**Kick-off: freestanding bath mixer with hand shower**

Our dealers sell traditional freestanding baths that stand away from any wall, and have no mixer of ours to go with them. We need a floor-standing one with separate hot and cold controls, a bath spout and a hand shower. Style: polished chrome, white levers and white hand grip.

**Volume and cost:** 2,000 a year in batches. Factory cost at most €300.

**Fits**
- Two rigid supply pipes, hot on the left, at 150 mm centres, grouted into a solid concrete floor. Each ends in a G1/2 male thread trimmed 9.5 mm above the floor.
- The floor fixings must be hidden. What covers each supply may be at most 120 mm across.
- Bath rims are up to 650 mm high. The spout's mouth must be at least 80 mm above that and 180 mm ahead of the supply pipes.
- All controls between 700 and 1,050 mm above the floor, for a seated bather.
- At most 8.5 kg, for a single fitter.

**Use**
- 150 to 500 kPa working, 1,000 kPa static, water up to 75 °C.
- Bath: at least 25 L/min at 300 kPa with both sides open. Shower: at most 10 L/min, reaching 1.2 m from the mixer.
- Each tap goes from shut to full in one movement without a new grip. No control needs more than 20 N.
- The choice of bath or shower stays as left, also with the water off.
- Neither bath water nor the other supply may flow back into a supply.

**Abuse**
- A 200 N forward pull on the mixer at control height must not bend it permanently or loosen it.
- A 100 N push near the end of a tap lever must break nothing, at either end of its movement.

**Who makes it:** we have a foundry, forging presses, lathes, machining centres, sheet and tube shops, brazing, polishing and plating. Regular suppliers cover mouldings, glass, ceramics, rubber, springs, electrical parts, hoses and fixings.

The designer's answer:

## The pull at the top sizes the bottom

I put the control axes at 848 mm, near the middle of the allowed band. A 200 N pull there bends whatever stands on the floor, so the feet come first. Pressure is mild by comparison: 1,000 kPa in a 21 mm bore with a 2 mm wall gives 1 × 10.5 / 2 = 5 MPa.

| Choice | Taken | Rejected, and why |
|---|---|---|
| Support | Two legs, one over each supply | One column: its base must span supplies 150 mm apart, but a cover may be only 120 mm across |
| Legs | Stock brass tube | Cast columns: long cores and much polishing, against the €300 aim |
| Taps | Quarter-turn ceramic discs | Rising-washer valves: several turns, so a new grip |
| Bath or shower | Crank and shuttle | Pull-up knob held by water pressure: drops when the water is off |

Each leg takes 100 N, 815 mm above the top of its floor flange. In 25 x 2 tube that is 81,500 N·mm / 770 mm³ = 106 MPa, which hard-drawn brass bears, as it yields at about 400 MPa. The head moves FL³/3EI = 17 mm. A 3 mm wall would cut that to 13 mm but add 0.9 kg, nearly all the mass I have left. I keep 2 mm, as the brief bars a permanent bend, not sway.

## Feet that hold, hide and adjust

The arm on each leg must point forward wherever the thread happens to tighten, so the water joint and the structural joint are separate.

- An **adapter** is tightened on the supply. The leg turns and slides on its stub, sealed by two O-rings.
- A **flange** goes over the adapter and takes three M6 anchors on an 80 mm circle. The worst anchor sees about 84,800 × 87 / (87² + 2 × 27²) = 0.8 kN.
- The leg screws into the flange by an M25 x 1 thread, so one turn changes the height by 1 mm. A plain socket 13.5 mm long lies above the thread and takes the bending on the full wall. With the thread at the top, its root would see about 158 MPa before any notch effect.
- A 100 mm **cover** slides down over the 94 mm flange. A 5.5 mm hole lets a key reach the grub screw that locks the leg.

## Two taps on one bridge

The valves sit on the same 150 mm centres as the legs, at the ends of a cored bridge body. Unions join it to the arms, so it goes on and comes off as one unit.

Water enters each valve at its foot, passes a fixed and a turning disc, and leaves through side windows into the bridge. The fixed disc's two ports total 33.7 mm², of which the turning disc's hub covers 4.7 mm² when open. The squeezed rubber seal below it swells inward and may leave about 24 mm². At 300 kPa that passes 0.6 × 24 mm² × 24.5 m/s = 0.35 L/s, or 21 L/min for each valve before other losses.

The levers reach 86 mm from their axes and stand upright when shut. They open outward: inward, they would pass 11 mm beyond the middle and hit the diverter. The two valves are therefore of opposite hand. The same fixed disc, turned over, serves both.

With both taps open the supplies meet in the bridge. Each arm holds a check valve to keep the stronger supply out of the weaker. A third, in the handset, keeps bath water out of a hose left in the tub.

## A choice that stays put

A knob turns a crank pin with 2.5 mm of throw in the waist of a shuttle. The shuttle moves 5 mm and closes either the shower seat above or the bath seat below. Stops half a turn apart hold the crank at its dead centres, where force on the shuttle cannot turn the knob. Allowing 120 N at the shuttle, the small lever needs 120 × 2.5 / 41.5 = 7 N plus seal friction.

The spout's plug reaches 18 mm into the body, and its end is the bath seat. The shuttle can therefore be loaded from below before the spout closes the hole.

Spout, gland and riser must each point one way, so they are plain plugs with an O-ring and an M4 set screw. At 1,000 kPa a plug is pushed out by 254 N, about 29 MPa in the screw. A hard push on the small lever against its stop can double that at the gland.

## Porcelain that carries no water

Glazed porcelain gives the white levers and grip, but it is brittle and its length varies. Each piece is clamped lengthwise between soft washers over a brass core. In the handset a 12 x 2 tube carries the water. The lever tips and the handset's tail have spare thread to take up the variation.

## Materials and processes

At 2,000 a year, casting pays only where a passage or a form cannot be turned.

| Pieces | Material | Process and what it asks |
|---|---|---|
| Body, spout | CC754S brass | Cast round cores, ports machined; stock on sealing faces |
| Cradle, neck | CC754S brass | Investment cast, joints machined; round sections |
| Flange, riser, bell | CW617N brass | Forged, then turned; draft and turning stock |
| Legs, handset tube | C260 brass | Drawn tube, cut and threaded; stock sizes |
| Floor covers | C260 brass | Spun from 0.8 mm sheet; rounded edge |
| Elbows, arms, adapters, nuts, nipples, valve and diverter metalwork, shrouds, hubs, caps, knob and its lever, lever studs and tips, tail, spray plate | CW617N brass | Turned from bar, some then milled or broached; thread reliefs, chamfers |

Visible brass is polished and chromed, with threads and fits masked. Discs, porcelain, seals, check valves, flow straightener, 1.5 m hose, screws and anchors are bought, most of them in standard sizes, which also serves the cost aim.

## Order of assembly

1. Braze tube, elbow and arm into a leg, plate it, fit the check valve and slide the cover on.
2. Build the valves and screw them and the union nipples into the body. Add shrouds and levers.
3. Load the shuttle from below, then fit crank, gland, knob, spout and riser with its cradle.
4. Build the handset.
5. On site: adapters, flanges and anchors, legs, then the body on its unions. Lower the covers, tighten the grub screws through their holes, and fit the handset and hose.

## Check against the brief

| Target | Verdict |
|---|---|
| Supplies at 150 mm, G1/2, 9.5 mm high | Met: legs at 2 × 75 mm, G1/2 adapters; pipe, washer and adapter take 9.5 + 1.6 + 2 = 13.1 mm of the flange's 13.5 mm recess |
| Cover at most 120 mm, fixings hidden | Met: 100 mm |
| Mouth 80 mm above rim, 180 mm ahead | Met: 110 mm and 210 mm |
| Controls at 700 to 1,050 mm | Met: 800 to 934 mm over all lever positions |
| At most 8.5 kg | Estimated at about 7.5 kg; to be weighed |
| 500 kPa working, 1,000 kPa static, 75 °C | To be tested |
| Bath 25 L/min | To be tested; about 21 L/min for each valve by sum, before other losses |
| Shower at most 10 L/min, 1.2 m reach | 9 L/min regulator and 1.5 m hose; flow to be tested |
| One movement, at most 20 N | 90° met. Force to be tested: estimated 5 to 9 N at the taps |
| Choice stays as left | Stops at dead centre; to be tested |
| No backflow | Three check valves; to be tested |
| 200 N pull | 106 MPa in the legs; anchors and joints to be tested |
| 100 N on a lever | To be tested; 100 N × 67 mm / 45 mm³ = about 150 MPa at the lever stud's thread relief; stop pin and lugs still to be worked out |
| €300 | Not costed; needs a priced parts list before release |

Weak spots, all still open:

- The mixer is no grab rail. It sways 17 mm at 200 N, and 500 N would put 265 MPa into the legs. A bather climbing out will grab it all the same, so the instructions in the box must say: "Do not hold on to the mixer when getting in or out of the bath. Fit a separate handhold at the bath." That handhold is no part of the mixer; whoever installs the bath has to provide it. The buyer has yet to say whether that condition will do; if not, legs and anchors must be sized for the grab.
- The anchors need sound concrete right up to the supply pipe. Their maker must confirm 0.8 kN at 69 mm spacing.
- The adapter has only about 0.4 mm of height to spare under the flange, so the supplies must be trimmed with care. The box needs a trimming gauge, not yet drawn.
- The foot seal narrows the valve ports as it is squeezed. If the bath flow falls short, its 12 mm bore must grow.

design.py (build123d, millimetres) builds the pieces and their assembly, and ends with product, the parts list, where each made piece names the folder of its shop programs. Part 1 of 2:

FILE: design.py
"""Freestanding bath mixer: two standpipes, a bridge with two ceramic disc valves and a diverter, a spout and a hand shower."""

from math import cos, pi, radians, sin, sqrt

from build123d import *


# Layout
PIPE_X, AXIS_Z, BODY_Y = 75, 848, -120
OUTLET_Z, REACH = 760, 210  # of the spout's mouth
RISER_Z, HANDSET_Z = 921, 1035

# Threads and seals
G12, G34, G_PITCH = 20.955, 26.441, 1.814  # ISO 228 G1/2 and G3/4
G12_DRILL, G34_DRILL, G_RELIEF, G12_RELIEF_D, G34_RELIEF_D = 19, 24.65, 3, 18.2, 23.5
FINE, COARSE, TAP_DRILL = 1, {3: 0.5, 4: 0.7, 5: 0.8}, {3: 2.5, 4: 3.3, 5: 4.2}  # metric threads
FINE_LEAD, G_LEAD, EDGE, RING_LEAD = 0.7, 1.2, 0.5, 0.4  # chamfers
PORT_D, SMALL_PORT_D = 18, 12  # M18 x 1 and M12 x 1 ports, each with an O-ring
PORT_L, PORT_TAP, PORT_DEPTH = 9, 10.5, 12
RING_CORD, RING_W, RING_GAP, RING_SEAT = 1.5, 2.5, 1.25, 0.5  # the seat is so much over the thread
PLUG_D, PLUG_PLAY, PLUG_L, PLUG_DEPTH = 19, 0.06, 13, 14  # plain joints for what must point one way
PLUG_SEAL_D, PLUG_STEP, PLUG_RING, GROOVE_W = 18, 6.2, 7.9, 2.15  # stepped, so that the O-ring clears the tapped hole
LOCK_D, LOCK_L, LOCK_Z, LOCK_SEAT, LOCK_R = 4, 5, 4, 4.2, 7.5  # a set screw keys each plug, outside its O-ring; its tip lies at LOCK_R
WASHER_T, WASHER_SET = 2, 1.6  # flat seals, free and tightened
PAD_T, PAD_SET = 1.5, 1.2  # cushions under the porcelain, free and tightened

# Legs
ADAPTER_D, ADAPTER_H, ADAPTER_BORE, ADAPTER_KEY_L = 26, 13, 12, 12
INLET_L, INLET_SEAT, INLET_RELIEF_D = 8.5, 11, 21.5  # G1/2 supply, with a flat washer in its undercut
STUB_D, STUB_TOP, STUB_RINGS, STUB_GROOVE_D, STUB_GROOVE_W = 20.7, 43, (35, 39.5), 18, 2.7  # seals in the pipe's bore
FLANGE_D, FLANGE_T, FLANGE_HUB_D, FLANGE_H = 94, 6, 36, 33
FLANGE_RECESS_D, FLANGE_RECESS, SOCKET_Z, SOCKET_PLAY = 27, 13.5, 19.5, 0.1  # M25 x 1 up to SOCKET_Z, and plain above
PIPE_THREAD, PIPE_ADJUST = 7, 1  # a leg screws up or down by so much
ANCHOR_D, ANCHOR_TOP, ANCHOR_PCD, ANCHOR_HOLE, ANCHORS = 6, 17, 80, 7, 3  # set in solid slab, round a supply pipe that is grouted in
COVER_D, COVER_H, COVER_BORE = 100, 35, 25.6
COVER_T, COVER_R = 0.8, 2.4
FRICTION_D, FRICTION_BORE, FRICTION_T = 34, 24.5, 1  # holds the cover at any height on its pipe
GRUB_Z, GRUB_CLEAR = 29, 5.5
GRUB_D, GRUB_L = 5, 6
PIPE_D, PIPE_WALL = 25, 2
ELBOW_D, ELBOW_FLAT = 44, 18
ELBOW_BORE, ELBOW_SEAT, BRAZE_GAP = 19, 12, 0.1
PIPE_FOOT = FLANGE_RECESS + PIPE_ADJUST
PIPE_L = AXIS_Z - ELBOW_SEAT - PIPE_FOOT
ARM_D, NUT_AF, NUT_L = 25, 30, 17
ARM_SPIGOT, ARM_BORE, ARM_THREAD = 22, 19, 9.5
INLET_CHECK_D, INLET_CHECK_L, ARM_WEB_D, ARM_WEB = 15, 13, 13, 2  # seat of a DN15 check valve
NUT_LIP, NUT_BORE, NUT_TAP = 2.5, 20.8, 11.5  # G3/4 union
NIPPLE_SHANK, NIPPLE_NECK, NIPPLE_FLANGE, NIPPLE_L, KEY_AF = 20.5, 3, 24, 7, 10

# Body, about the middle of the bridge
BARREL_D, FRONT, REAR = 30, -20, 19
BRIDGE_D, BRIDGE_END_D, BLEND = 30, 20, 3
COLUMN_D, COLUMN_TOP, BOSS_D, DRAFT = 27, 55, 25, 1.1
COLUMN_FOOT = -30  # the spout's seam lies lower, to give its plug room
CHAMBER_D, CHAMBER_FROM, CHAMBER_TO = 22, -9, 2.5
PASSAGE_D, PASSAGE_END_D, PASSAGE_END, PASSAGE_SHIFT = 21, 10, 68, -3
VALVE_DEPTH, VALVE_TAP, VALVE_MOUTH, SEAT_BORE = 24, 15.5, 21.5, 11
SEAT_Z, SHUTTLE_ROOM_D = 12, 17  # the diverter's seats lie this far above and below the middle
ARM_END = -BODY_Y - REAR - NIPPLE_L - WASHER_SET

# Quarter-turn valve, along its axis from the body's front face
COLLAR_D, COLLAR_H, HEX_AF, HEX_D, HEX_TOP = 24, 5, 17, 19, 11
LUG_D, LUG_H, PIN_D, PIN_HOLE, PIN_PLAY = 16, 3.5, 3, 2.97, 0.3
HOUSING_D, HOUSING_FOOT, HOUSING_THREAD = 17.8, -23.5, -11
DISC_D, DISC_BORE, FIXED_T, TURNING_T, EAR_W = 15, 15.2, 2.5, 3, 3
DISC_PORT, DISC_WING, DISC_EYE, DISC_LAP, FOOT_SEAL_T, FOOT_SEAL_SET = 76, 104, 2.2, 0.7, 3, 2.4
FOOT_SEAL_D = DISC_BORE + 0.4  # it grips the bore, and keeps the discs in a loose valve
FOOT_SEAL_BORE = SEAT_BORE + 1  # room to swell inward when squeezed, without choking the ports
FIXED_Z = FOOT_SEAL_SET - VALVE_DEPTH
TURNING_Z = FIXED_Z + FIXED_T
EAR_TOP = TURNING_Z + 0.6  # the ears float in their slots, so the foot seal presses disc on disc
BLADE_Z = TURNING_Z + TURNING_T
WINDOW_D, WINDOW_Z = 7, -14.8
STEM_BORE, STEM_D = 10, 9.94
STEM_GROOVE_D = STEM_BORE - 2 * RING_GAP
BLADE_D, BLADE_W, BLADE_H = 8, 2.5, 1.4
THRUST_D, THRUST_Z, THRUST_T, HEAD_T = 14, -10, 0.5, 1.5
STEM_RINGS, STEM_TOP, SPINDLE_TOP = (-5, 0), 19, 30.5
MODULE, TEETH, SPLINE_L, SPLINE_PLAY, SPLINE_NECK, SPLINE_MOUTH = 0.4, 22, 7, 0.04, 7.7, 10.2
SPLINE_RELIEF = 2  # room for the broach's chips
SCREW_D, SCREW_TAP, SCREW_CLEAR = 4, 8, 4.5
VALVE_PIN_Z = HEX_TOP + PIN_PLAY + PIN_D / 2
TURN = 90  # from shut, with the lever upright, to open

# Handles
SHROUD_D, SHROUD_END_D, SHROUD_L, SHROUD_CURVE = 29, 24, 22, 60
SHROUD_TAP, SHROUD_ROOM_D, SHROUD_ROOM, SHROUD_BORE = 6.5, 20, 18, 10.5
HUB_D, HUB_Z, HUB_FRONT, HUB_REAR, HUB_RING_D, HUB_RING_W = 30, 36, 10.5, -13.5, 27, 3.5
CAP_SEAT, CAP_DEPTH, CAP_RING, CAP_HOLLOW = 14.5, 4.5, -1.9, 9
CAP_D, CAP_RIM, CAP_DOME_D, CAP_H, CAP_CROWN = 22, 1.5, 19, 4, 19.5
STUD_D, STUD_SEAT, STUD_L, STUD_TAP, STUD_HOLE = 9, 14, 10.5, 12, 13.5  # M9 x 1
STUD_FOOT, STUD_NECK, STUD_SPOT, CUP_D, CUP_Z, CUP_CURVE = 11, 9.5, 12, 16, 9, 6
SLEEVE_L, SLEEVE_D, SLEEVE_FOOT_D, SLEEVE_TOP_D = 56, 21, 15, 10
CORE_D, SLEEVE_BORE, SLEEVE_EYE, SLEEVE_ROOF, CENTRE_D = 7.8, 8.2, 4.5, 3, 4.6
TIP_SHANK, TIP_THREAD, TIP_SPARE = 12, 9, 2  # the tip draws down on the porcelain, whose length varies by 1 either way
TIP_Z = CUP_Z + SLEEVE_L + 2 * PAD_SET
CORE_TOP = TIP_Z - PAD_SET - SLEEVE_ROOF - TIP_SPARE
TIP_D, TIP_H = 10, 4.5

# Diverter, along its axis from the body's front face
THROW, CRANK_D, CRANK_TIP, GLAND_PLUG = 2.5, 6, -16.5, 10
CRANK_THRUST_Z = -GLAND_PLUG - THRUST_T
CRANK_RINGS, CRANK_STEM_TOP, CRANK_TOP = (0.5, 4.5), 15.2, 26.5
GLAND_D, GLAND_L = 24, 7.5
KNOB_D, KNOB_SKIRT_D, KNOB_REAR, KNOB_DRUM, KNOB_FRONT = 26, 24, 8, 17, 30
KNOB_WELL_D, KNOB_WELL, TOGGLE_Z, TOGGLE_SEAT = 12, 1, 23, 12.5
KNOB_ROOM, TOGGLE_SHANK = 12, 6.5
TOGGLE_FOOT_D, TOGGLE_NECK_D, TOGGLE_BALL_D, TOGGLE_L, TOGGLE_CURVES = 7.5, 5.5, 12, 35, (11, 85)
SHUTTLE_D, WAIST_D, WAIST_W, GUIDE_D, GUIDE_END = 14.5, 6, CRANK_D + 0.1, 10.8, 17
WING_T, WING_R, KEEPER_D, KEEPER_T = 1.5, 2, 10, 1  # four wings guide each end; the washer's keeper clears the seat
SHUTTLE_GROOVE, SHUTTLE_SEAL_T, SHUTTLE_SET = 8, 4, 3.2
SHUTTLE_BACK = SEAT_Z - THROW - SHUTTLE_SET
WING_Z = SHUTTLE_BACK + SHUTTLE_SEAL_T + KEEPER_T
CRANK_PIN_Z, CRANK_PIN_L = GLAND_L + PIN_PLAY + PIN_D / 2, 12
SWING = 180  # from dead centre to dead centre, so neither seat can push the knob back

# Spout, from the middle of its shoulder
SEAT_PLUG, SEAT_RING = -COLUMN_FOOT - SEAT_Z, 13.5  # the end of its plug is the diverter's bath seat
SPOUT_TOP = AXIS_Z + COLUMN_FOOT
SPOUT_DROP, SPOUT_OUT = SPOUT_TOP - OUTLET_Z, REACH + BODY_Y
SPOUT_RUN_Z, THROAT_R, NOSE_R = -37, 34, 14
# share of the length, width, depth, corner radius, wall
SPOUT_ROWS = [(0, 26, 26, 12.9, 8), (0.05, 26, 26, 12.9, 6.5), (0.13, 26.5, 25.5, 12.5, 5), (0.23, 28, 24, 11.5, 3.5),
              (0.34, 30, 22, 10.5, 3), (0.44, 32.5, 20, 9.5, 3), (0.55, 35, 18.5, 8.5, 3), (0.65, 37.5, 18, 8, 3), (0.75, 40, 18, 7.5, 3),
              (0.81, 41, 18, 7, 3.2), (0.86, 41.5, 18, 6.5, 3.5), (0.92, 42, 18, 6, 3.7), (0.96, 42, 18, 6, 3.7), (1, 42, 18, 6, 3.7)]
GRID_W, GRID_D, GRID_R, GRID_H, GRID_PLAY = 36, 12, 3.5, 6, 0.2
GRID_SCREW_D, GRID_SCREW_L = 3, 4

# Riser and cradle
RISER_D, RISER_NECK_D, RISER_TOP, RISER_CURVE = 37, 24, 22, 25
RISER_BORE, OUTLET_BORE = 10, 9
RISER_FOOT = AXIS_Z + COLUMN_TOP - RISER_Z
OUTLET_D, OUTLET_END, HOSE_THREAD = 22, 31, 9
POST_D, POST_BLEND, POST_SEAT_D = 12, 4, 14
POST_SPIGOT, POST_SPIGOT_L = 11.5, 11
CRADLE_Z = RISER_Z + RISER_TOP
FORK_X, FORK_Z, FORK_BAR, FORK_R, FORK_WRAP, PRONG_L = 61, 78.5, 9, 13.5, 60, 15
# half of the bow: x, z, diameter
BOW_ROWS = [(0, 47, 13.5), (14, 46, 11), (30, 45, 9), (46, 50, 9), (57, 63, 9), (FORK_X, FORK_Z - 1, 8)]

# Hand shower, along its axis
GRIP_X, GRIP_L, GRIP_D, GRIP_END_D, GRIP_BORE = 5, 84, 32, 23, 12.6
NECK_X = GRIP_X - GRIP_L / 2 - PAD_SET
TAIL_X = GRIP_X + GRIP_L / 2 + PAD_SET
TUBE_WALL, TUBE_THREAD, TUBE_IN = 2, 11, 8  # the tail draws down on the porcelain, whose length varies by 1.3 either way
TUBE_L = TAIL_X - NECK_X + 2 * TUBE_IN
FERRULE_D, FERRULE_RIM, TAIL_WAIST, TAIL_FLARE, TAIL_CURVE, TAIL_L = 24, 1.5, 18, 10, 14, 29
CHECK_D, CHECK_L, NECK_BORE = 14, 11, 9
NECK_D, NECK_R, NECK_FOOT_D, NECK_CURVE, BELL_X, BELL_Z = 15, 31.5, 18, 26, -85, -43
# each end of the neck: place, way, diameter, length of its flare
NECK_ENDS = [((NECK_X, 0, 0), (1, 0, 0), FERRULE_D, 15), ((BELL_X, 0, BELL_Z), (0, 0, -1), NECK_FOOT_D, 10)]
BELL_D, BELL_DOME, BELL_CURVE, BELL_H, RIM_D, RIM_R = 66, 25, 28, 34, 78, 3.5
BELL_WALL, BELL_BORE, PLATE_SEAT, PLATE_RELIEF = 2.5, 7, -27.5, 2
PLATE_D, PLATE_T, PLATE_WEB, PLATE_RECESS, PLATE_CORD, PLATE_SET = 68, 4.5, 1.5, 56, 2, 1.6
SPANNER_D, SPANNER_R, SPANNER_DEPTH = 2.5, 30.5, 2.5  # two holes for a pin spanner
JET_D, JET_RINGS = 1, ((8, 6), (14, 12), (20, 18), (26, 24))  # radius and count of each ring of jets

# Hose; its path is x, y from the body's middle, z
HOSE_D, HOSE_BORE, HOSE_FLANGE_D, HOSE_FLANGE_T = 14, 8.5, 18.5, 1.5
HOSE_NUT_D, HOSE_NUT_L, CONE_NUT_D, CONE_END_D, CONE_NUT_L, INSERT_L = 25, 15, 23.5, 19.5, 31, 8  # G1/2 nuts
HOSE_ENDS = [(OUTLET_END + WASHER_SET, RISER_Z), (TAIL_X + TAIL_L + WASHER_SET, HANDSET_Z)]
HOSE_PATH = [(82, -2, 903), (126, -5, 855), (169, -8, 772), (203, -8, 672), (232, -6, 518), (233, -4, 410), (221, -2, 372), (198, 0, 357),
             (170, 2, 373), (147, 5, 416), (128, 7, 535), (135, 8, 652), (160, 8, 770), (191, 4, 868), (207, 1, 951), (184, 0, 1010)]


def step(d, z0, z1, mode=Mode.ADD):
    """A round step on the Z axis."""
    with Locations((0, 0, (z0 + z1) / 2)):
        Cylinder(d / 2, abs(z1 - z0), mode=mode)


def bore(d, z0, z1):
    step(d, z0, z1, Mode.SUBTRACT)


def groove(d, z0, z1):
    """Turns the piece down to d between two heights."""
    revolve(half_section((d / 2, z0), (2 * d, z0), (2 * d, z1), (d / 2, z1)), Axis.Z, mode=Mode.SUBTRACT)


def half_section(*points):
    """Half a section through the Z axis. A point is (r, z), or (r, z, R) at the end of an arc."""
    with BuildSketch(Plane.XZ) as section:
        with BuildLine():
            for a, b in zip(points, points[1:] + points[:1]):
                RadiusArc(a[:2], b[:2], b[2]) if len(b) == 3 else Line(a[:2], b[:2])
        make_face()
    return section.sketch


def rim(piece, d, z):
    """The round edge of that diameter at that height."""
    return [e for e in piece.edges().filter_by(GeomType.CIRCLE) if abs(e.radius - d / 2) + abs(e.arc_center.Z - z) < 0.01]


def hexagon(across_flats, z0, z1):
    """Mills six flats between two heights."""
    with BuildSketch(Plane.XY.offset(z0)) as waste:
        Circle(across_flats)
        RegularPolygon(across_flats / 2, 6, major_radius=False, mode=Mode.SUBTRACT)
    extrude(waste.sketch, z1 - z0, mode=Mode.SUBTRACT)


def key_socket(key, z0, z1):
    """A hole for a hexagon key between two heights."""
    with BuildSketch(Plane.XY.offset(z0)) as hole:
        RegularPolygon(key / 2 + 0.05, 6, major_radius=False)
    extrude(hole.sketch, z1 - z0, mode=Mode.SUBTRACT)


def flats(width, d, z0, z1):
    """Mills a round end of diameter d down to a blade along X."""
    with Locations(*[(0, side * (width + d) / 2, (z0 + z1) / 2) for side in (1, -1)]):
        Box(2 * d, d, abs(z1 - z0), mode=Mode.SUBTRACT)


def spigot(piece, d, z, way):
    """The male half of a port, from its shoulder at z: O-ring groove and fine thread."""
    step(d + RING_SEAT - 2 * RING_GAP, z, z + way * RING_W)
    step(d, z + way * RING_W, z + way * PORT_L)
    chamfer(rim(piece, d, z + way * PORT_L), FINE_LEAD)


def drilled(d, depth):
    """A hole down from z = 0 that ends in the drill's point."""
    bore(d, 0, -depth)
    with Locations((0, 0, -depth)):
        Cone(0, d / 2, 0.3 * d, align=(Align.CENTER, Align.CENTER, Align.MAX), mode=Mode.SUBTRACT)


def tapped(d, thread, hole, depth):
    """A thread down from z = 0, in a hole with a flat floor."""
    bore(d, 0, -thread)
    bore(hole, 0, -depth)


def screw_hole(d, thread):
    """A blind hole with a coarse thread, down from z = 0."""
    bore(d, 0, -thread)
    drilled(TAP_DRILL[d], thread + 1.6 * COARSE[d])


def ring_bore(d, depth):
    """A bore down from z = 0 with a lead-in for an O-ring."""
    bore(d, 0, -depth)
    Cone(d / 2, d / 2 + RING_LEAD, RING_LEAD, align=(Align.CENTER, Align.CENTER, Align.MAX), mode=Mode.SUBTRACT)


def socket(d):
    """The female half of a port, down from z = 0: O-ring seat and fine thread."""
    ring_bore(d + RING_SEAT, RING_W)
    tapped(d, PORT_TAP, d - FINE, PORT_DEPTH)


def plug(piece, z, length=PLUG_L, ring=PLUG_RING):
    """A stepped shank with an O-ring groove, down from its shoulder at z."""
    step(PLUG_D - PLUG_PLAY, z, z - PLUG_STEP + EDGE)
    step(PLUG_SEAL_D - PLUG_PLAY, z, z - length)
    chamfer(rim(piece, PLUG_SEAL_D - PLUG_PLAY, z - length), RING_LEAD)
    groove(PLUG_SEAL_D - 2 * RING_GAP, z - ring - GROOVE_W / 2, z - ring + GROOVE_W / 2)


def plug_socket(depth=PLUG_DEPTH):
    """Takes a plug, down from z = 0."""
    bore(PLUG_D, 0, -PLUG_STEP)
    with Locations((0, 0, -PLUG_STEP)):
        ring_bore(PLUG_SEAL_D, depth - PLUG_STEP)


def facing(origin, way):
    """Features made in here go into the face at origin that looks along way."""
    return Locations(Plane(origin, z_dir=way))


def spline_outline(play=0):
    """The teeth of the handle spline."""
    flank = [(TEETH / 2 - 1.25, 0.88), (TEETH / 2 - 0.3, 0.86), (TEETH / 2 + 1, 0.35)]  # radius and half width, in modules
    tooth = [(r, -w) for r, w in flank] + flank[::-1]
    return [tuple(Vector(r * MODULE + play, w * MODULE + (play if w > 0 else -play)).rotate(Axis.Z, k * 360 / TEETH))[:2]
            for k in range(TEETH) for r, w in tooth]


def spline(top, play=0, mode=Mode.ADD):
    with BuildSketch(Plane.XY.offset(top)) as teeth:
        Polygon(*spline_outline(play), align=None)
    extrude(teeth.sketch, -SPLINE_L, mode=mode)


def spline_socket(mouth, floor):
    """Takes a spindle's end, which seats on the floor; the teeth end in an undercut."""
    bore(SPLINE_MOUTH, mouth, floor - SPLINE_L)
    spline(floor, SPLINE_PLAY, Mode.SUBTRACT)
    bore(SPLINE_MOUTH, floor - SPLINE_RELIEF, floor)


def stop_lugs(floor, angles):
    """A collar on which the stop pin sweeps from the first angle of each pair to the second."""
    step(LUG_D, floor, floor + LUG_H)
    with BuildSketch(Plane.XY.offset(floor)) as sweep_room:
        for start, end in angles:
            add(sector(LUG_D, start, end))
            for angle in (start, end):
                Rectangle(LUG_D, PIN_D, rotation=angle, align=(Align.MIN, Align.CENTER))
    extrude(sweep_room.sketch, LUG_H, mode=Mode.SUBTRACT)


def sector(r, start, end):
    with BuildSketch() as slice_:
        with BuildLine():
            arc = CenterArc((0, 0), r, start, end - start)
            Polyline(arc @ 1, (0, 0), arc @ 0)
        make_face()
    return slice_.sketch


def stem(piece, foot, top, end, rings, pin_z):
    """What the spindles share: sealed stem, cross hole for the stop pin, and splined end with its screw hole."""
    step(STEM_D, foot, top)
    chamfer(rim(piece, STEM_D, top), EDGE)
    for z in rings:
        groove(STEM_GROOVE_D, z - GROOVE_W / 2, z + GROOVE_W / 2)
    step(SPLINE_NECK, top, end - SPLINE_L)
    spline(end)
    with facing((STEM_D, 0, pin_z), (1, 0, 0)):
        bore(PIN_HOLE, 0, -2 * STEM_D)
    with Locations((0, 0, end)):
        screw_hole(SCREW_D, SCREW_TAP)


def make_adapter():
    """Is tightened on the floor's supply pipe first, by a hexagon key; the standpipe then turns and slides on its stub."""
    with BuildPart() as adapter:
        step(ADAPTER_D, 0, ADAPTER_H)
        step(STUB_D, ADAPTER_H, STUB_TOP)
        chamfer(rim(adapter, STUB_D, STUB_TOP), FINE_LEAD)
        for z in STUB_RINGS:
            groove(STUB_GROOVE_D, z - STUB_GROOVE_W / 2, z + STUB_GROOVE_W / 2)
        bore(G12, 0, INLET_L)  # G1/2 supply
        bore(INLET_RELIEF_D, INLET_L, INLET_SEAT)
        bore(ADAPTER_BORE, 0, STUB_TOP - ADAPTER_KEY_L)
        key_socket(KEY_AF, 0, STUB_TOP)
    return adapter.part

def make_flange():
    """Its plain socket takes the leg's bending; the thread below that sets the height and holds the leg down."""
    with BuildPart() as flange:
        step(FLANGE_D, 0, FLANGE_T)
        step(FLANGE_HUB_D, FLANGE_T, FLANGE_H)
        fillet(rim(flange, FLANGE_HUB_D, FLANGE_T), BLEND)
        chamfer(rim(flange, FLANGE_D, FLANGE_T) + rim(flange, FLANGE_HUB_D, FLANGE_H), EDGE)
        bore(FLANGE_RECESS_D, 0, FLANGE_RECESS)
        bore(PIPE_D, FLANGE_RECESS, SOCKET_Z)
        with Locations((0, 0, FLANGE_H)):
            ring_bore(PIPE_D + SOCKET_PLAY, FLANGE_H - SOCKET_Z)
        with PolarLocations(ANCHOR_PCD / 2, ANCHORS):
            bore(ANCHOR_HOLE, 0, FLANGE_T)
        with facing((0, 0, GRUB_Z), (1, 0, 0)):
            bore(GRUB_D, 0, FLANGE_HUB_D)
    return flange.part


def make_cover():
    """A key reaches the flange's grub screw through the hole in its skirt."""
    with BuildPart() as cover:
        step(COVER_D, 0, COVER_H)
        bore(COVER_D - 2 * COVER_T, 0, COVER_H - COVER_T)
        fillet(rim(cover, COVER_D - 2 * COVER_T, COVER_H - COVER_T), COVER_R - COVER_T)
        fillet(rim(cover, COVER_D, COVER_H), COVER_R)
        bore(COVER_BORE, 0, COVER_H)
        with facing((0, 0, GRUB_Z), (1, 0, 0)):
            bore(GRUB_CLEAR, 0, COVER_D)
    return cover.part


def make_standpipe():
    with BuildPart() as pipe:
        step(PIPE_D, 0, PIPE_L)
        bore(PIPE_D - 2 * PIPE_WALL, 0, PIPE_L)
        chamfer(pipe.faces().sort_by(Axis.Z)[0].edges(), FINE_LEAD)  # leads for the M25 x 1 thread and the O-rings
    return pipe.part


def make_elbow():
    """The arm's socket looks along +Z, the pipe's along -Y."""
    r = ELBOW_D / 2
    with BuildPart() as elbow:
        revolve(half_section((0, -r), (r, 0, -r), (sqrt(r**2 - ELBOW_FLAT**2), ELBOW_FLAT, -r), (0, ELBOW_FLAT)), Axis.Z)
        for way, fit in (((0, 0, 1), ARM_SPIGOT), ((0, -1, 0), PIPE_D)):
            with facing(Vector(way) * r, way):
                bore(fit + BRAZE_GAP, 0, ELBOW_SEAT - r)
                drilled(ELBOW_BORE, r + (ELBOW_BORE / 2 + 1 if way[2] else 0))
    return elbow.part


def make_arm():
    root, seat = ARM_END - ARM_THREAD, ARM_END - INLET_CHECK_L
    with BuildPart() as arm:
        step(ARM_SPIGOT, ELBOW_SEAT + 0.5, ELBOW_FLAT)
        step(ARM_D, ELBOW_FLAT, root)
        step(G34, root, ARM_END)
        chamfer(rim(arm, G34, ARM_END), G_LEAD)
        groove(G34_RELIEF_D, root - G_RELIEF, root)
        bore(ARM_BORE, 0, seat - ARM_WEB)
        bore(ARM_WEB_D, 0, seat)
        with Locations((0, 0, ARM_END)):
            ring_bore(INLET_CHECK_D, INLET_CHECK_L)
    return arm.part


def make_union_nut():
    with BuildPart() as nut:
        step(NUT_AF / cos(pi / 6) + 0.2, 0, NUT_L)
        chamfer(nut.edges().filter_by(GeomType.CIRCLE), 2.6)
        hexagon(NUT_AF, 0, NUT_L)
        bore(NUT_BORE, 0, NUT_LIP)
        with Locations((0, 0, NUT_L)):
            tapped(G34, NUT_TAP, G34_DRILL, NUT_L - NUT_LIP)
    return nut.part


def make_union_nipple():
    with BuildPart() as nipple:
        step(NIPPLE_SHANK, 0, NIPPLE_NECK)
        step(NIPPLE_FLANGE, NIPPLE_NECK, NIPPLE_L)
        spigot(nipple, PORT_D, 0, -1)
        key_socket(KEY_AF, -PORT_L, NIPPLE_L)
    return nipple.part


def body_outside():
    with BuildPart() as outside:
        with BuildSketch():
            with BuildLine():
                ThreePointArc((-PIPE_X, BRIDGE_END_D / 2), (0, BRIDGE_D / 2), (PIPE_X, BRIDGE_END_D / 2))
                Polyline((PIPE_X, BRIDGE_END_D / 2), (PIPE_X, 0), (-PIPE_X, 0), (-PIPE_X, BRIDGE_END_D / 2))
            make_face()
        revolve(axis=Axis.X)
        for x in (-PIPE_X, PIPE_X):
            with facing((x, 0, 0), (0, 1, 0)):
                step(BARREL_D, FRONT, REAR)
            fillet(outside.edges(Select.NEW), BLEND)
        top, foot = [(COLUMN_D / 2 - abs(z) * sin(radians(DRAFT)), z) for z in (COLUMN_TOP, COLUMN_FOOT)]
        revolve(half_section((0, COLUMN_FOOT), foot, (COLUMN_D / 2, 0), top, (0, COLUMN_TOP)), Axis.Z)
        fillet(outside.edges(Select.NEW), BLEND + 2)
        with facing((0, 0, 0), (0, 1, 0)):
            step(BOSS_D, FRONT, 0)
        fillet(outside.edges(Select.NEW), BLEND - 1)
    return outside.part


def body_core():
    """The cored passage of the bridge and the chambers round the valves."""
    with BuildPart() as chamber:
        step(CHAMBER_D, CHAMBER_FROM, CHAMBER_TO)
        fillet(chamber.edges().filter_by(GeomType.CIRCLE), 1.2)
    with BuildPart() as core:
        for x, y, d in ((-PASSAGE_END, PASSAGE_SHIFT, PASSAGE_END_D), (0, 0, PASSAGE_D), (PASSAGE_END, PASSAGE_SHIFT, PASSAGE_END_D)):
            with BuildSketch(Plane.YZ.offset(x)):
                with Locations((y, 0)):
                    Circle(d / 2)
        loft()
        for x in (-PIPE_X, PIPE_X):
            with facing((x, 0, 0), (0, 1, 0)):
                add(chamber.part)
    return core.part


def make_body():
    with BuildPart() as body:
        add(body_outside())
        add(body_core(), mode=Mode.SUBTRACT)
        for x in (-PIPE_X, PIPE_X):
            with facing((x, FRONT, 0), (0, -1, 0)):
                ring_bore(VALVE_MOUTH, G_RELIEF)
                tapped(G12, VALVE_TAP, G12_DRILL, VALVE_DEPTH)
                bore(SEAT_BORE, 0, FRONT - REAR)
            with facing((x, REAR, 0), (0, 1, 0)):
                socket(PORT_D)
        for mouth, way, lock, depth in (((0, FRONT, 0), (0, -1, 0), (0, 0, -1), PLUG_DEPTH), ((0, 0, COLUMN_TOP), (0, 0, 1), (0, 1, 0), PLUG_DEPTH),
                                        ((0, 0, COLUMN_FOOT), (0, 0, -1), (0, 1, 0), SEAT_PLUG + EDGE)):
            with facing(mouth, way):
                plug_socket(depth)
            with facing(Vector(mouth) - Vector(way) * LOCK_Z, lock):
                bore(LOCK_D, 0, BOSS_D)
        bore(SHUTTLE_ROOM_D, COLUMN_FOOT, SEAT_Z)
        bore(SEAT_BORE, 0, COLUMN_TOP)
    return body.part


def make_valve_housing():
    with BuildPart() as housing:
        step(HOUSING_D, HOUSING_FOOT, HOUSING_THREAD)
        step(G12, HOUSING_THREAD, -G_RELIEF)
        step(G12_RELIEF_D, -G_RELIEF, 0)
        step(COLLAR_D, 0, COLLAR_H)  # M24 x 1 for the shroud
        step(HEX_D, COLLAR_H, HEX_TOP)
        chamfer(rim(housing, G12, HOUSING_THREAD), G_LEAD)
        chamfer(rim(housing, COLLAR_D, COLLAR_H), FINE_LEAD)
        hexagon(HEX_AF, COLLAR_H, HEX_TOP)
        stop_lugs(HEX_TOP, [(middle - TURN / 2, middle + TURN / 2) for middle in (0, 180)])
        bore(STEM_BORE, HOUSING_FOOT, HEX_TOP + LUG_H)
        bore(DISC_BORE, HOUSING_FOOT, THRUST_Z + THRUST_T)
        chamfer(rim(housing, STEM_BORE, THRUST_Z + THRUST_T), 0.4)
        with Locations((0, 0, EAR_TOP)):
            Box(COLLAR_D, EAR_W, EAR_TOP - HOUSING_FOOT, align=(Align.CENTER, Align.CENTER, Align.MAX), mode=Mode.SUBTRACT)
        with facing((0, HOUSING_D, WINDOW_Z), (0, 1, 0)):
            bore(WINDOW_D, 0, -2 * HOUSING_D)
    return housing.part


def make_valve_spindle():
    with BuildPart() as spindle:
        step(BLADE_D, BLADE_Z - BLADE_H, THRUST_Z)
        step(THRUST_D, THRUST_Z - HEAD_T, THRUST_Z)
        stem(spindle, THRUST_Z, STEM_TOP, SPINDLE_TOP, STEM_RINGS, VALVE_PIN_Z)
        flats(BLADE_W, BLADE_D, BLADE_Z - BLADE_H, BLADE_Z)
    return spindle.part


def make_fixed_disc():
    """Its ports lie at 45 degrees to its ears: turned over, it makes the valve of the other hand."""
    with BuildPart() as disc:
        with BuildSketch():
            Circle(DISC_D / 2)
            Rectangle(HOUSING_D - 0.6, EAR_W - 0.2)
            for middle in (-TURN / 2, 180 - TURN / 2):
                add(sector(SEAT_BORE / 2, middle - DISC_PORT / 2, middle + DISC_PORT / 2), mode=Mode.SUBTRACT)
            Circle(DISC_EYE)
        extrude(amount=FIXED_T / 2, both=True)
    return disc.part


def make_turning_disc():
    with BuildPart() as disc:
        with BuildSketch():
            Circle(DISC_EYE + DISC_LAP)
            for middle in (0, 180):
                add(sector(DISC_D / 2, middle - DISC_WING / 2, middle + DISC_WING / 2))
        extrude(amount=TURNING_T)
        with Locations((0, 0, TURNING_T)):
            Box(BLADE_D + 0.4, BLADE_W + 0.1, 2 * BLADE_H + 0.2, mode=Mode.SUBTRACT)
    return disc.part


def make_shroud():
    with BuildPart() as shroud:
        revolve(half_section((0, 0), (SHROUD_D / 2, 0), (SHROUD_D / 2, SHROUD_TAP), (SHROUD_END_D / 2, SHROUD_L, -SHROUD_CURVE), (0, SHROUD_L)), Axis.Z)
        chamfer(rim(shroud, SHROUD_D, 0), EDGE)
        with facing((0, 0, 0), (0, 0, -1)):
            tapped(COLLAR_D, SHROUD_TAP, COLLAR_D - FINE, SHROUD_TAP + 1.5 * FINE)
        bore(SHROUD_ROOM_D, 0, SHROUD_ROOM)
        bore(SHROUD_BORE, 0, SHROUD_L)
    return shroud.part


def make_hub():
    """About the middle of its ball; the lever stands along +Y."""
    r, neck, floor = HUB_D / 2, HUB_REAR + HUB_RING_W, SPINDLE_TOP - HUB_Z
    with BuildPart() as hub:
        revolve(half_section((0, neck), (sqrt(r**2 - neck**2), neck), (sqrt(r**2 - HUB_FRONT**2), HUB_FRONT, -r), (0, HUB_FRONT)), Axis.Z)
        step(HUB_RING_D - 4, neck, 0)
        step(HUB_RING_D, HUB_REAR, neck)
        fillet(rim(hub, HUB_RING_D, HUB_REAR) + rim(hub, HUB_RING_D, neck), 1.5)
        spline_socket(HUB_REAR, floor)
        bore(SCREW_CLEAR, floor, HUB_FRONT)
        with Locations((0, 0, HUB_FRONT)):
            ring_bore(CAP_SEAT, CAP_DEPTH)
        with facing((0, STUD_SEAT, 0), (0, 1, 0)):
            bore(STUD_SPOT, 0, r)
            tapped(STUD_D, STUD_TAP, STUD_D - FINE, STUD_HOLE)
    return hub.part


def make_cap():
    with BuildPart() as cap:
        revolve(half_section((0, 0), (CAP_D / 2, 0), (CAP_D / 2, CAP_RIM), (CAP_DOME_D / 2, CAP_RIM), (0, CAP_H, -CAP_CROWN)), Axis.Z)
        fillet(rim(cap, CAP_D, CAP_RIM), 1)
        step(CAP_SEAT - 0.1, 0, 0.5 - CAP_DEPTH)
        chamfer(rim(cap, CAP_SEAT - 0.1, 0.5 - CAP_DEPTH), RING_LEAD)
        groove(CAP_SEAT - 2 * RING_GAP, CAP_RING - GROOVE_W / 2, CAP_RING + GROOVE_W / 2)
        bore(CAP_HOLLOW, -CAP_DEPTH, 0)
    return cap.part


def make_lever_stud():
    foot, neck, cup = STUD_FOOT / 2, STUD_NECK / 2, CUP_D / 2
    with BuildPart() as stud:
        revolve(half_section((0, 0), (foot, 0), (foot, 1), (neck, 2), (neck, 2.5), (cup, CUP_Z - 1.5, CUP_CURVE), (cup, CUP_Z), (0, CUP_Z)), Axis.Z)
        step(STUD_D, -STUD_L, 0)
        chamfer(rim(stud, STUD_D, -STUD_L), FINE_LEAD)
        groove(STUD_D - 1.3, -1.5, 0)
        step(CORE_D, CUP_Z, CORE_TOP)
        with Locations((0, 0, CORE_TOP)):
            screw_hole(SCREW_D, SCREW_TAP)
            Cone(0, CENTRE_D / 2, CENTRE_D * cos(pi / 6), align=(Align.CENTER, Align.CENTER, Align.MAX), mode=Mode.SUBTRACT)
    return stud.part


def make_sleeve():
    with BuildPart() as sleeve:
        with BuildSketch(Plane.XZ):
            with BuildLine():
                side = Spline((SLEEVE_FOOT_D / 2, 0), (SLEEVE_D / 2 - 1.3, 0.35 * SLEEVE_L), (SLEEVE_D / 2, 0.72 * SLEEVE_L),
                              (SLEEVE_D / 2 - 1.5, 0.9 * SLEEVE_L), (SLEEVE_TOP_D / 2, SLEEVE_L))
                Polyline(side @ 1, (SLEEVE_EYE / 2, SLEEVE_L), (SLEEVE_EYE / 2, 0), side @ 0)
            make_face()
        revolve(axis=Axis.Z)
        bore(SLEEVE_BORE, 0, SLEEVE_L - SLEEVE_ROOF)
    return sleeve.part


def make_lever_tip():
    with BuildPart() as tip:
        revolve(half_section((0, 0), (TIP_D / 2, 0), (0, TIP_H, -TIP_D / 2 - 0.1)), Axis.Z)
        step(SCREW_D, -TIP_SHANK, 0)
        chamfer(rim(tip, SCREW_D, -TIP_SHANK), EDGE)
    return tip.part


def make_gland():
    """The set screw's hole keys it, so that its stops lie at the crank's dead centres."""
    with BuildPart() as gland:
        step(GLAND_D, 0, GLAND_L)
        chamfer(rim(gland, GLAND_D, GLAND_L) + rim(gland, GLAND_D, 0), EDGE)
        plug(gland, 0, GLAND_PLUG)
        stop_lugs(GLAND_L, [(-SWING, -SWING / 2), (-SWING / 2, 0)])
        bore(STEM_BORE, -GLAND_PLUG, GLAND_L + LUG_H)
        chamfer(rim(gland, STEM_BORE, -GLAND_PLUG), 0.4)
        with facing((0, 0, -LOCK_Z), (0, -1, 0)):
            bore(LOCK_SEAT, LOCK_R, PLUG_D)
    return gland.part


def make_diverter_spindle():
    with BuildPart() as spindle:
        step(THRUST_D, CRANK_THRUST_Z - HEAD_T, CRANK_THRUST_Z)
        stem(spindle, CRANK_THRUST_Z, CRANK_STEM_TOP, CRANK_TOP, CRANK_RINGS, CRANK_PIN_Z)
        with Locations((0, THROW)):
            step(CRANK_D, CRANK_TIP, CRANK_THRUST_Z)
        chamfer(rim(spindle, CRANK_D, CRANK_TIP), EDGE)
    return spindle.part


def make_shuttle():
    waist, r, neck, keeper, guide = (d / 2 for d in (WAIST_D, SHUTTLE_D, SHUTTLE_GROOVE, KEEPER_D, GUIDE_D))
    with BuildPart() as shuttle:
        revolve(half_section((0, 0), (waist, 0), (waist, WAIST_W / 2), (r, WAIST_W / 2), (r, SHUTTLE_BACK), (neck, SHUTTLE_BACK),
                             (neck, WING_Z - KEEPER_T), (keeper, WING_Z - KEEPER_T), (keeper, WING_Z), (guide, WING_Z + KEEPER_T),
                             (guide, GUIDE_END), (0, GUIDE_END)), Axis.Z)
        chamfer(rim(shuttle, GUIDE_D, GUIDE_END), EDGE)
        with BuildSketch(Plane.XY.offset(WING_Z)):
            with GridLocations(GUIDE_D + WING_T, GUIDE_D + WING_T, 2, 2):
                RectangleRounded(GUIDE_D, GUIDE_D, WING_R)
        extrude(amount=GUIDE_END - WING_Z, mode=Mode.SUBTRACT)
        mirror(about=Plane.XY)
    return shuttle.part


def make_knob():
    """The lever stands along +Y."""
    with BuildPart() as knob:
        step(KNOB_SKIRT_D, KNOB_REAR, KNOB_DRUM)
        step(KNOB_D, KNOB_DRUM, KNOB_FRONT)
        fillet(rim(knob, KNOB_D, KNOB_FRONT), 3)
        chamfer(rim(knob, KNOB_D, KNOB_DRUM), EDGE)
        bore(SHROUD_ROOM_D, KNOB_REAR, KNOB_ROOM)
        spline_socket(KNOB_REAR, CRANK_TOP)
        bore(SCREW_CLEAR, CRANK_TOP, KNOB_FRONT)
        bore(KNOB_WELL_D, KNOB_FRONT - KNOB_WELL, KNOB_FRONT)
        with facing((0, TOGGLE_SEAT, TOGGLE_Z), (0, 1, 0)):
            bore(TOGGLE_FOOT_D + BRAZE_GAP, -TOGGLE_SHANK, KNOB_D)
    return knob.part


def make_toggle():
    """The diverter's small drop-shaped lever."""
    r, foot = TOGGLE_BALL_D / 2, TOGGLE_FOOT_D / 2
    with BuildPart() as toggle:
        revolve(half_section((0, -TOGGLE_SHANK), (foot, -TOGGLE_SHANK), (foot, 1.5), (TOGGLE_NECK_D / 2, r, TOGGLE_CURVES[0]),
                             (r * cos(pi / 8), TOGGLE_L - r - r * sin(pi / 8), TOGGLE_CURVES[1]), (0, TOGGLE_L, -r)), Axis.Z)
        chamfer(rim(toggle, TOGGLE_FOOT_D, -TOGGLE_SHANK), EDGE)
    return toggle.part

def spout_form(inside=False):
    """The spout's outside or its water way: round at the top, wide and flat at the mouth."""
    with BuildLine(Plane.YZ) as path:
        FilletPolyline((0, 0), (0, SPOUT_RUN_Z), (-SPOUT_OUT, SPOUT_RUN_Z), (-SPOUT_OUT, -SPOUT_DROP), radius=(THROAT_R, NOSE_R))
    line = path.wire()
    with BuildPart() as form:
        for t, width, depth, r, wall in SPOUT_ROWS:
            less = wall if inside else 0
            with BuildSketch(Plane(line @ t, x_dir=(1, 0, 0), z_dir=line % t)):
                RectangleRounded(width - 2 * less, depth - 2 * less, r - less)
        loft()
    return form.part


def make_spout():
    with BuildPart() as shank:
        plug(shank, 0, SEAT_PLUG, SEAT_RING)
    with BuildPart() as spout:
        add(spout_form())
        add(spout_form(inside=True), mode=Mode.SUBTRACT)
        add(shank.part, rotation=(180, 0, 0))
        bore(SEAT_BORE, -LOCK_Z, SEAT_PLUG)
        with facing((0, 0, LOCK_Z), (0, 1, 0)):
            bore(LOCK_SEAT, LOCK_R, PLUG_D)
        with facing((0, -SPOUT_OUT, GRID_H / 2 - SPOUT_DROP), (-1, 0, 0)):
            bore(GRID_SCREW_D, 0, GRID_W)
        with BuildSketch(Plane.XY.offset(-SPOUT_DROP)):
            with Locations((0, -SPOUT_OUT)):
                RectangleRounded(GRID_W, GRID_D, GRID_R)
        extrude(amount=GRID_H, mode=Mode.SUBTRACT)
    return spout.part


def make_straightener():
    with BuildPart() as grid:
        with BuildSketch():
            RectangleRounded(GRID_W - GRID_PLAY, GRID_D - GRID_PLAY, GRID_R)
            with GridLocations(4, 4.5, 8, 2):
                Rectangle(3.2, 3.7, mode=Mode.SUBTRACT)
        extrude(amount=GRID_H)
        with facing((0, 0, GRID_H / 2), (-1, 0, 0)):
            bore(GRID_SCREW_D + 0.4, SPOUT_ROWS[-1][1] / 2 - GRID_SCREW_L, GRID_W)
    return grid.part


def riser_outside():
    r = RISER_D / 2
    with BuildPart() as outside:
        revolve(half_section((0, RISER_FOOT), (RISER_NECK_D / 2, RISER_FOOT), (RISER_NECK_D / 2, -sqrt(r**2 - RISER_NECK_D**2 / 4)),
                             (r * cos(pi / 4), r * sin(pi / 4), -r), (POST_SEAT_D / 2, RISER_TOP, RISER_CURVE), (0, RISER_TOP)), Axis.Z)
        with facing((0, 0, 0), (0, -1, 0)):
            step(OUTLET_D, 0, OUTLET_END - HOSE_THREAD - G_RELIEF)
        fillet(outside.edges(Select.NEW), BLEND)
    return outside.part


def make_riser():
    root = OUTLET_END - HOSE_THREAD
    with BuildPart() as riser:
        add(riser_outside())
        plug(riser, RISER_FOOT)
        with facing((0, 0, RISER_FOOT - LOCK_Z), (1, 0, 0)):
            bore(LOCK_SEAT, LOCK_R, PLUG_D)
        with facing((0, 0, 0), (0, -1, 0)):
            step(G12_RELIEF_D, root - G_RELIEF, root)
            step(G12, root, OUTLET_END)  # G1/2 for the hose
        chamfer(riser.faces().sort_by(Axis.Y)[0].edges(), G_LEAD)
        with facing((0, -OUTLET_END, 0), (0, -1, 0)):
            drilled(OUTLET_BORE, OUTLET_END - 1)
        with facing((0, 0, RISER_FOOT - PLUG_L), (0, 0, -1)):
            drilled(RISER_BORE, PLUG_L - RISER_FOOT + 2)
        bore(POST_SPIGOT + BRAZE_GAP, RISER_TOP - POST_SPIGOT_L - 0.5, RISER_TOP)  # dry
    return riser.part


def fork_line():
    with BuildLine(Plane.YZ) as bar:
        seat = CenterArc((0, FORK_R), FORK_R, -90 - FORK_WRAP, 2 * FORK_WRAP)
        for t, way in ((0, -1), (1, 1)):
            Line(seat @ t, seat @ t + (seat % t) * way * PRONG_L)
    return bar.wire()


def cradle_outside():
    rows = [(-x, z, d) for x, z, d in BOW_ROWS[:0:-1]] + BOW_ROWS
    bow = Edge.make_spline([Vector(x, 0, z) for x, z, _ in rows])
    line = fork_line()
    with BuildPart() as fork:
        with BuildSketch(line ^ 0):
            Circle(FORK_BAR / 2)
        sweep(path=line)
        fillet([edge for end in fork.faces().filter_by(GeomType.PLANE) for edge in end.edges()], FORK_BAR / 2 - 0.3)
    with BuildPart() as outside:
        for x, z, d in rows:
            with BuildSketch(Plane((x, 0, z), x_dir=(0, 1, 0), z_dir=bow % bow.param_at_point((x, 0, z)))):
                Circle(d / 2)
        loft()
        step(POST_D, 0, BOW_ROWS[0][1])
        fillet(outside.edges(Select.NEW), POST_BLEND)
        with Locations((-FORK_X, 0, FORK_Z), (FORK_X, 0, FORK_Z)):
            add(fork.part)
    return outside.part


def make_cradle():
    with BuildPart() as cradle:
        add(cradle_outside())
        step(POST_SPIGOT, -POST_SPIGOT_L, 0)
    return cradle.part


def neck_form(d):
    """A round bar along the neck's bend, from the grip down to the bell."""
    with BuildPart() as form:
        with BuildLine(Plane.XZ):
            FilletPolyline((NECK_X, 0), (BELL_X, 0), (BELL_X, BELL_Z), radius=NECK_R)
        with BuildSketch(Plane.YZ.offset(NECK_X)):
            Circle(d / 2)
        sweep()
    return form.part


def neck_outside():
    with BuildPart() as outside:
        add(neck_form(NECK_D))
        for origin, way, d, length in NECK_ENDS:
            flare = half_section((0, 0), (d / 2, 0), (d / 2, -FERRULE_RIM), (NECK_D / 2, -length, -NECK_CURVE), (0, -length))
            with facing(origin, way):
                add(revolve(flare, Axis.Z, mode=Mode.PRIVATE))
    return outside.part


def make_neck():
    with BuildPart() as neck:
        add(neck_outside())
        add(neck_form(NECK_BORE), mode=Mode.SUBTRACT)
        grip_end, bell_end = NECK_ENDS
        with facing(*grip_end[:2]):
            tapped(SMALL_PORT_D, PORT_TAP, SMALL_PORT_D - FINE, PORT_DEPTH)
        with facing(*bell_end[:2]):
            socket(SMALL_PORT_D)
    return neck.part


def make_water_tube():
    with BuildPart() as tube:
        step(SMALL_PORT_D, 0, TUBE_L)  # M12 x 1 at both ends
        chamfer(tube.edges().filter_by(GeomType.CIRCLE), FINE_LEAD)
        bore(SMALL_PORT_D - 2 * TUBE_WALL, 0, TUBE_L)
    return tube.part


def make_grip():
    with BuildPart() as grip:
        with BuildSketch(Plane.XZ):
            with BuildLine():
                side = ThreePointArc((GRIP_END_D / 2, -GRIP_L / 2), (GRIP_D / 2, 0), (GRIP_END_D / 2, GRIP_L / 2))
                Polyline(side @ 1, (GRIP_BORE / 2, GRIP_L / 2), (GRIP_BORE / 2, -GRIP_L / 2), side @ 0)
            make_face()
        revolve(axis=Axis.Z)
    return grip.part


def make_tail():
    """The handset's inlet collar."""
    root = TAIL_L - HOSE_THREAD
    with BuildPart() as tail:
        revolve(half_section((0, 0), (FERRULE_D / 2, 0), (FERRULE_D / 2, FERRULE_RIM), (TAIL_WAIST / 2, TAIL_FLARE, TAIL_CURVE),
                             (TAIL_WAIST / 2, root), (0, root)), Axis.Z)
        step(G12, root, TAIL_L)  # G1/2 for the hose
        chamfer(rim(tail, G12, TAIL_L), G_LEAD)
        with facing((0, 0, 0), (0, 0, -1)):
            tapped(SMALL_PORT_D, PORT_TAP, SMALL_PORT_D - FINE, PORT_DEPTH)
        bore(NECK_BORE, 0, TAIL_L)
        bore(CHECK_D, TAIL_L - CHECK_L, TAIL_L)
    return tail.part


def make_bell():
    r, inner = BELL_D / 2, BELL_D / 2 - BELL_WALL
    with BuildPart() as bell:
        revolve(half_section((0, 0), (NECK_FOOT_D / 2, 0), (r, -BELL_DOME, BELL_CURVE), (0, -BELL_DOME)), Axis.Z)
        step(RIM_D, -BELL_H, -BELL_DOME)
        fillet(rim(bell, RIM_D, -BELL_H) + rim(bell, RIM_D, -BELL_DOME), RIM_R)
        spigot(bell, SMALL_PORT_D, 0, 1)
        revolve(half_section((0, -BELL_WALL), (NECK_FOOT_D / 2, -BELL_WALL), (inner, PLATE_SEAT, BELL_CURVE), (0, PLATE_SEAT)), Axis.Z, mode=Mode.SUBTRACT)
        bore(PLATE_D, -BELL_H, PLATE_SEAT)  # M68 x 1
        bore(PLATE_D + 0.4, PLATE_SEAT - PLATE_RELIEF, PLATE_SEAT)
        bore(BELL_BORE, -BELL_H, PORT_L)
    return bell.part


def make_spray_plate():
    with BuildPart() as plate:
        step(PLATE_D, -PLATE_T, 0)
        chamfer(rim(plate, PLATE_D, 0), FINE_LEAD)
        bore(PLATE_RECESS, PLATE_WEB - PLATE_T, 0)
        for radius, count in JET_RINGS:
            with PolarLocations(radius, count):
                bore(JET_D, -PLATE_T, 0)
        with PolarLocations(SPANNER_R, 2):
            bore(SPANNER_D, -PLATE_T, SPANNER_DEPTH - PLATE_T)
    return plate.part


def make_hose():
    (x0, z0), (x1, z1) = [(x + HOSE_FLANGE_T, z) for x, z in HOSE_ENDS]
    with BuildPart() as hose:
        with BuildLine() as run:
            start, end = Line((x0, 0, z0), (x0 + INSERT_L, 0, z0)), Line((x1 + CONE_NUT_L - HOSE_THREAD, 0, z1), (x1, 0, z1))
            Spline(start @ 1, *HOSE_PATH, end @ 0, tangents=(start % 1, end % 0), tangent_scalars=(1, 1))
        with BuildSketch(Plane(start @ 0, z_dir=start % 0)):
            Circle(HOSE_D / 2)
            Circle(HOSE_BORE / 2, mode=Mode.SUBTRACT)
        sweep(path=run.wire())
    return hose.part


def make_hose_insert():
    """Crimped into each end of the hose."""
    with BuildPart() as insert:
        step(HOSE_FLANGE_D, 0, HOSE_FLANGE_T)
        step(HOSE_BORE, 0, HOSE_FLANGE_T + INSERT_L)
        bore(HOSE_BORE - 1, 0, HOSE_FLANGE_T + INSERT_L)
    return insert.part


def make_hose_nut(length, d, end_d):
    """From its mouth; the lip bears on the hose's flange."""
    lip = HOSE_THREAD + WASHER_SET + HOSE_FLANGE_T
    with BuildPart() as nut:
        revolve(half_section((0, 0), (d / 2, 0), (d / 2, HOSE_THREAD), (end_d / 2, length), (0, length)), Axis.Z)
        chamfer(rim(nut, d, 0) + rim(nut, end_d, length), EDGE)
        if d == end_d:
            hexagon(d - 2, 0, length)
        with facing((0, 0, 0), (0, 0, -1)):
            tapped(G12, HOSE_THREAD + 1, G12_DRILL, lip)
        bore(HOSE_D + 0.4, 0, length)
    return nut.part


def make_ring(d, hole, thickness):
    with BuildPart() as ring:
        step(d, 0, thickness)
        bore(hole, 0, thickness)
    return ring.part


def make_oring(inside, cord):
    with BuildPart() as ring:
        Torus((inside + cord) / 2, cord / 2)
    return ring.part


def make_screw(d, length, head_d=0, head_h=0, key=0):
    """A screw or set screw, pointing down from z = 0; key is the size of its hexagon socket."""
    with BuildPart() as screw:
        step(d, -length, 0)
        chamfer(rim(screw, d, -length), 0.12 * d)
        if head_d:
            step(head_d, 0, head_h)
            fillet(rim(screw, head_d, head_h), 0.7 * head_h)
        if key:
            key_socket(key, head_h - 0.7 * key, head_h)
    return screw.part


def make_pin(d, length):
    with BuildPart() as pin:
        step(d, 0, length)
    return pin.part


def make_anchor_nut():
    with BuildPart() as nut:
        step(12, 0, 5.2)
        hexagon(10, 0, 5.2)
        bore(ANCHOR_D, 0, 5.2)
    return nut.part


if __name__ == "__main__":
    SIDES = (-1, 1)  # hot, cold
    floors = [Pos(side * PIPE_X, 0, 0) for side in SIDES]
    feet = [at * Rot(0, 0, angle) for at, angle in zip(floors, (-25, 95))]  # the right grub screw lies at the back
    anchors = [at * hole for at in feet for hole in PolarLocations(ANCHOR_PCD / 2, ANCHORS)]
    forward = Rot(90, 0, 0)
    elbows = [at * Pos(0, 0, AXIS_Z) * forward for at in floors]
    middle = Pos(0, BODY_Y, AXIS_Z)
    unions = [middle * Pos(side * PIPE_X, REAR, 0) * Rot(-90, 0, 0) for side in SIDES]
    valves = [middle * Pos(side * PIPE_X, FRONT, 0) * forward for side in SIDES]
    # a housing tightens at any angle, and the spline then sets its lever upright within 8 degrees
    housings = [at * Rot(0, 0, -side * TURN / 2) for at, side in zip(valves, SIDES)]
    levers = [at * Pos(0, STUD_SEAT, HUB_Z) * Rot(-90, 0, 0) for at in valves]
    diverter = middle * Pos(0, FRONT, 0) * forward
    shuttle = middle * Pos(0, 0, THROW)
    spout = Pos(0, BODY_Y, SPOUT_TOP)
    riser = Pos(0, BODY_Y, RISER_Z) * Rot(0, 0, 90)
    handset = Pos(0, BODY_Y, HANDSET_Z)
    along = Rot(0, 90, 0)
    bell = handset * Pos(BELL_X, 0, BELL_Z)
    hose_ends = [Pos(x - WASHER_SET, BODY_Y, z) * along for x, z in HOSE_ENDS]
    plugs = [diverter, riser * Pos(0, 0, RISER_FOOT), spout * Rot(180, 0, 0)]
    locks = [at * Rot(0, 0, angle) * Pos(LOCK_R + LOCK_L, 0, -LOCK_Z) * along for at, angle in zip(plugs, (-90, 0, -90))]
    give, pad_give = (WASHER_SET - WASHER_T) / 2, (PAD_SET - PAD_T) / 2

    flange, cover, pipe, elbow, arm = make_flange(), make_cover(), make_standpipe(), make_elbow(), make_arm()
    nut, nipple, housing, spindle = make_union_nut(), make_union_nipple(), make_valve_housing(), make_valve_spindle()
    fixed, turning, shroud, hub, cap = make_fixed_disc(), make_turning_disc(), make_shroud(), make_hub(), make_cap()
    stud, sleeve, tip = make_lever_stud(), make_sleeve(), make_lever_tip()
    stem_ring, thrust_washer = make_oring(STEM_GROOVE_D, RING_CORD), make_ring(THRUST_D, STEM_BORE + 0.4, THRUST_T)

    assembly = Compound(children=[
        *[at * make_adapter() for at in floors],  # Adapter
        *[at * Pos(0, 0, INLET_SEAT - WASHER_T) * make_ring(INLET_RELIEF_D, ADAPTER_BORE, WASHER_T) for at in floors],  # Adapter washer
        *[at * Pos(0, 0, z) * make_oring(STUB_GROOVE_D, 2) for at in floors for z in STUB_RINGS],  # Adapter ring
        *[at * flange for at in feet],  # Flange
        *[at * make_pin(ANCHOR_D, ANCHOR_TOP) for at in anchors],  # Anchor
        *[at * Pos(0, 0, FLANGE_T) * make_ring(12, 6.4, 1.6) for at in anchors],  # Anchor washer
        *[at * Pos(0, 0, FLANGE_T + 1.6) * make_anchor_nut() for at in anchors],  # Anchor nut

        *[at * cover for at in feet],  # Cover
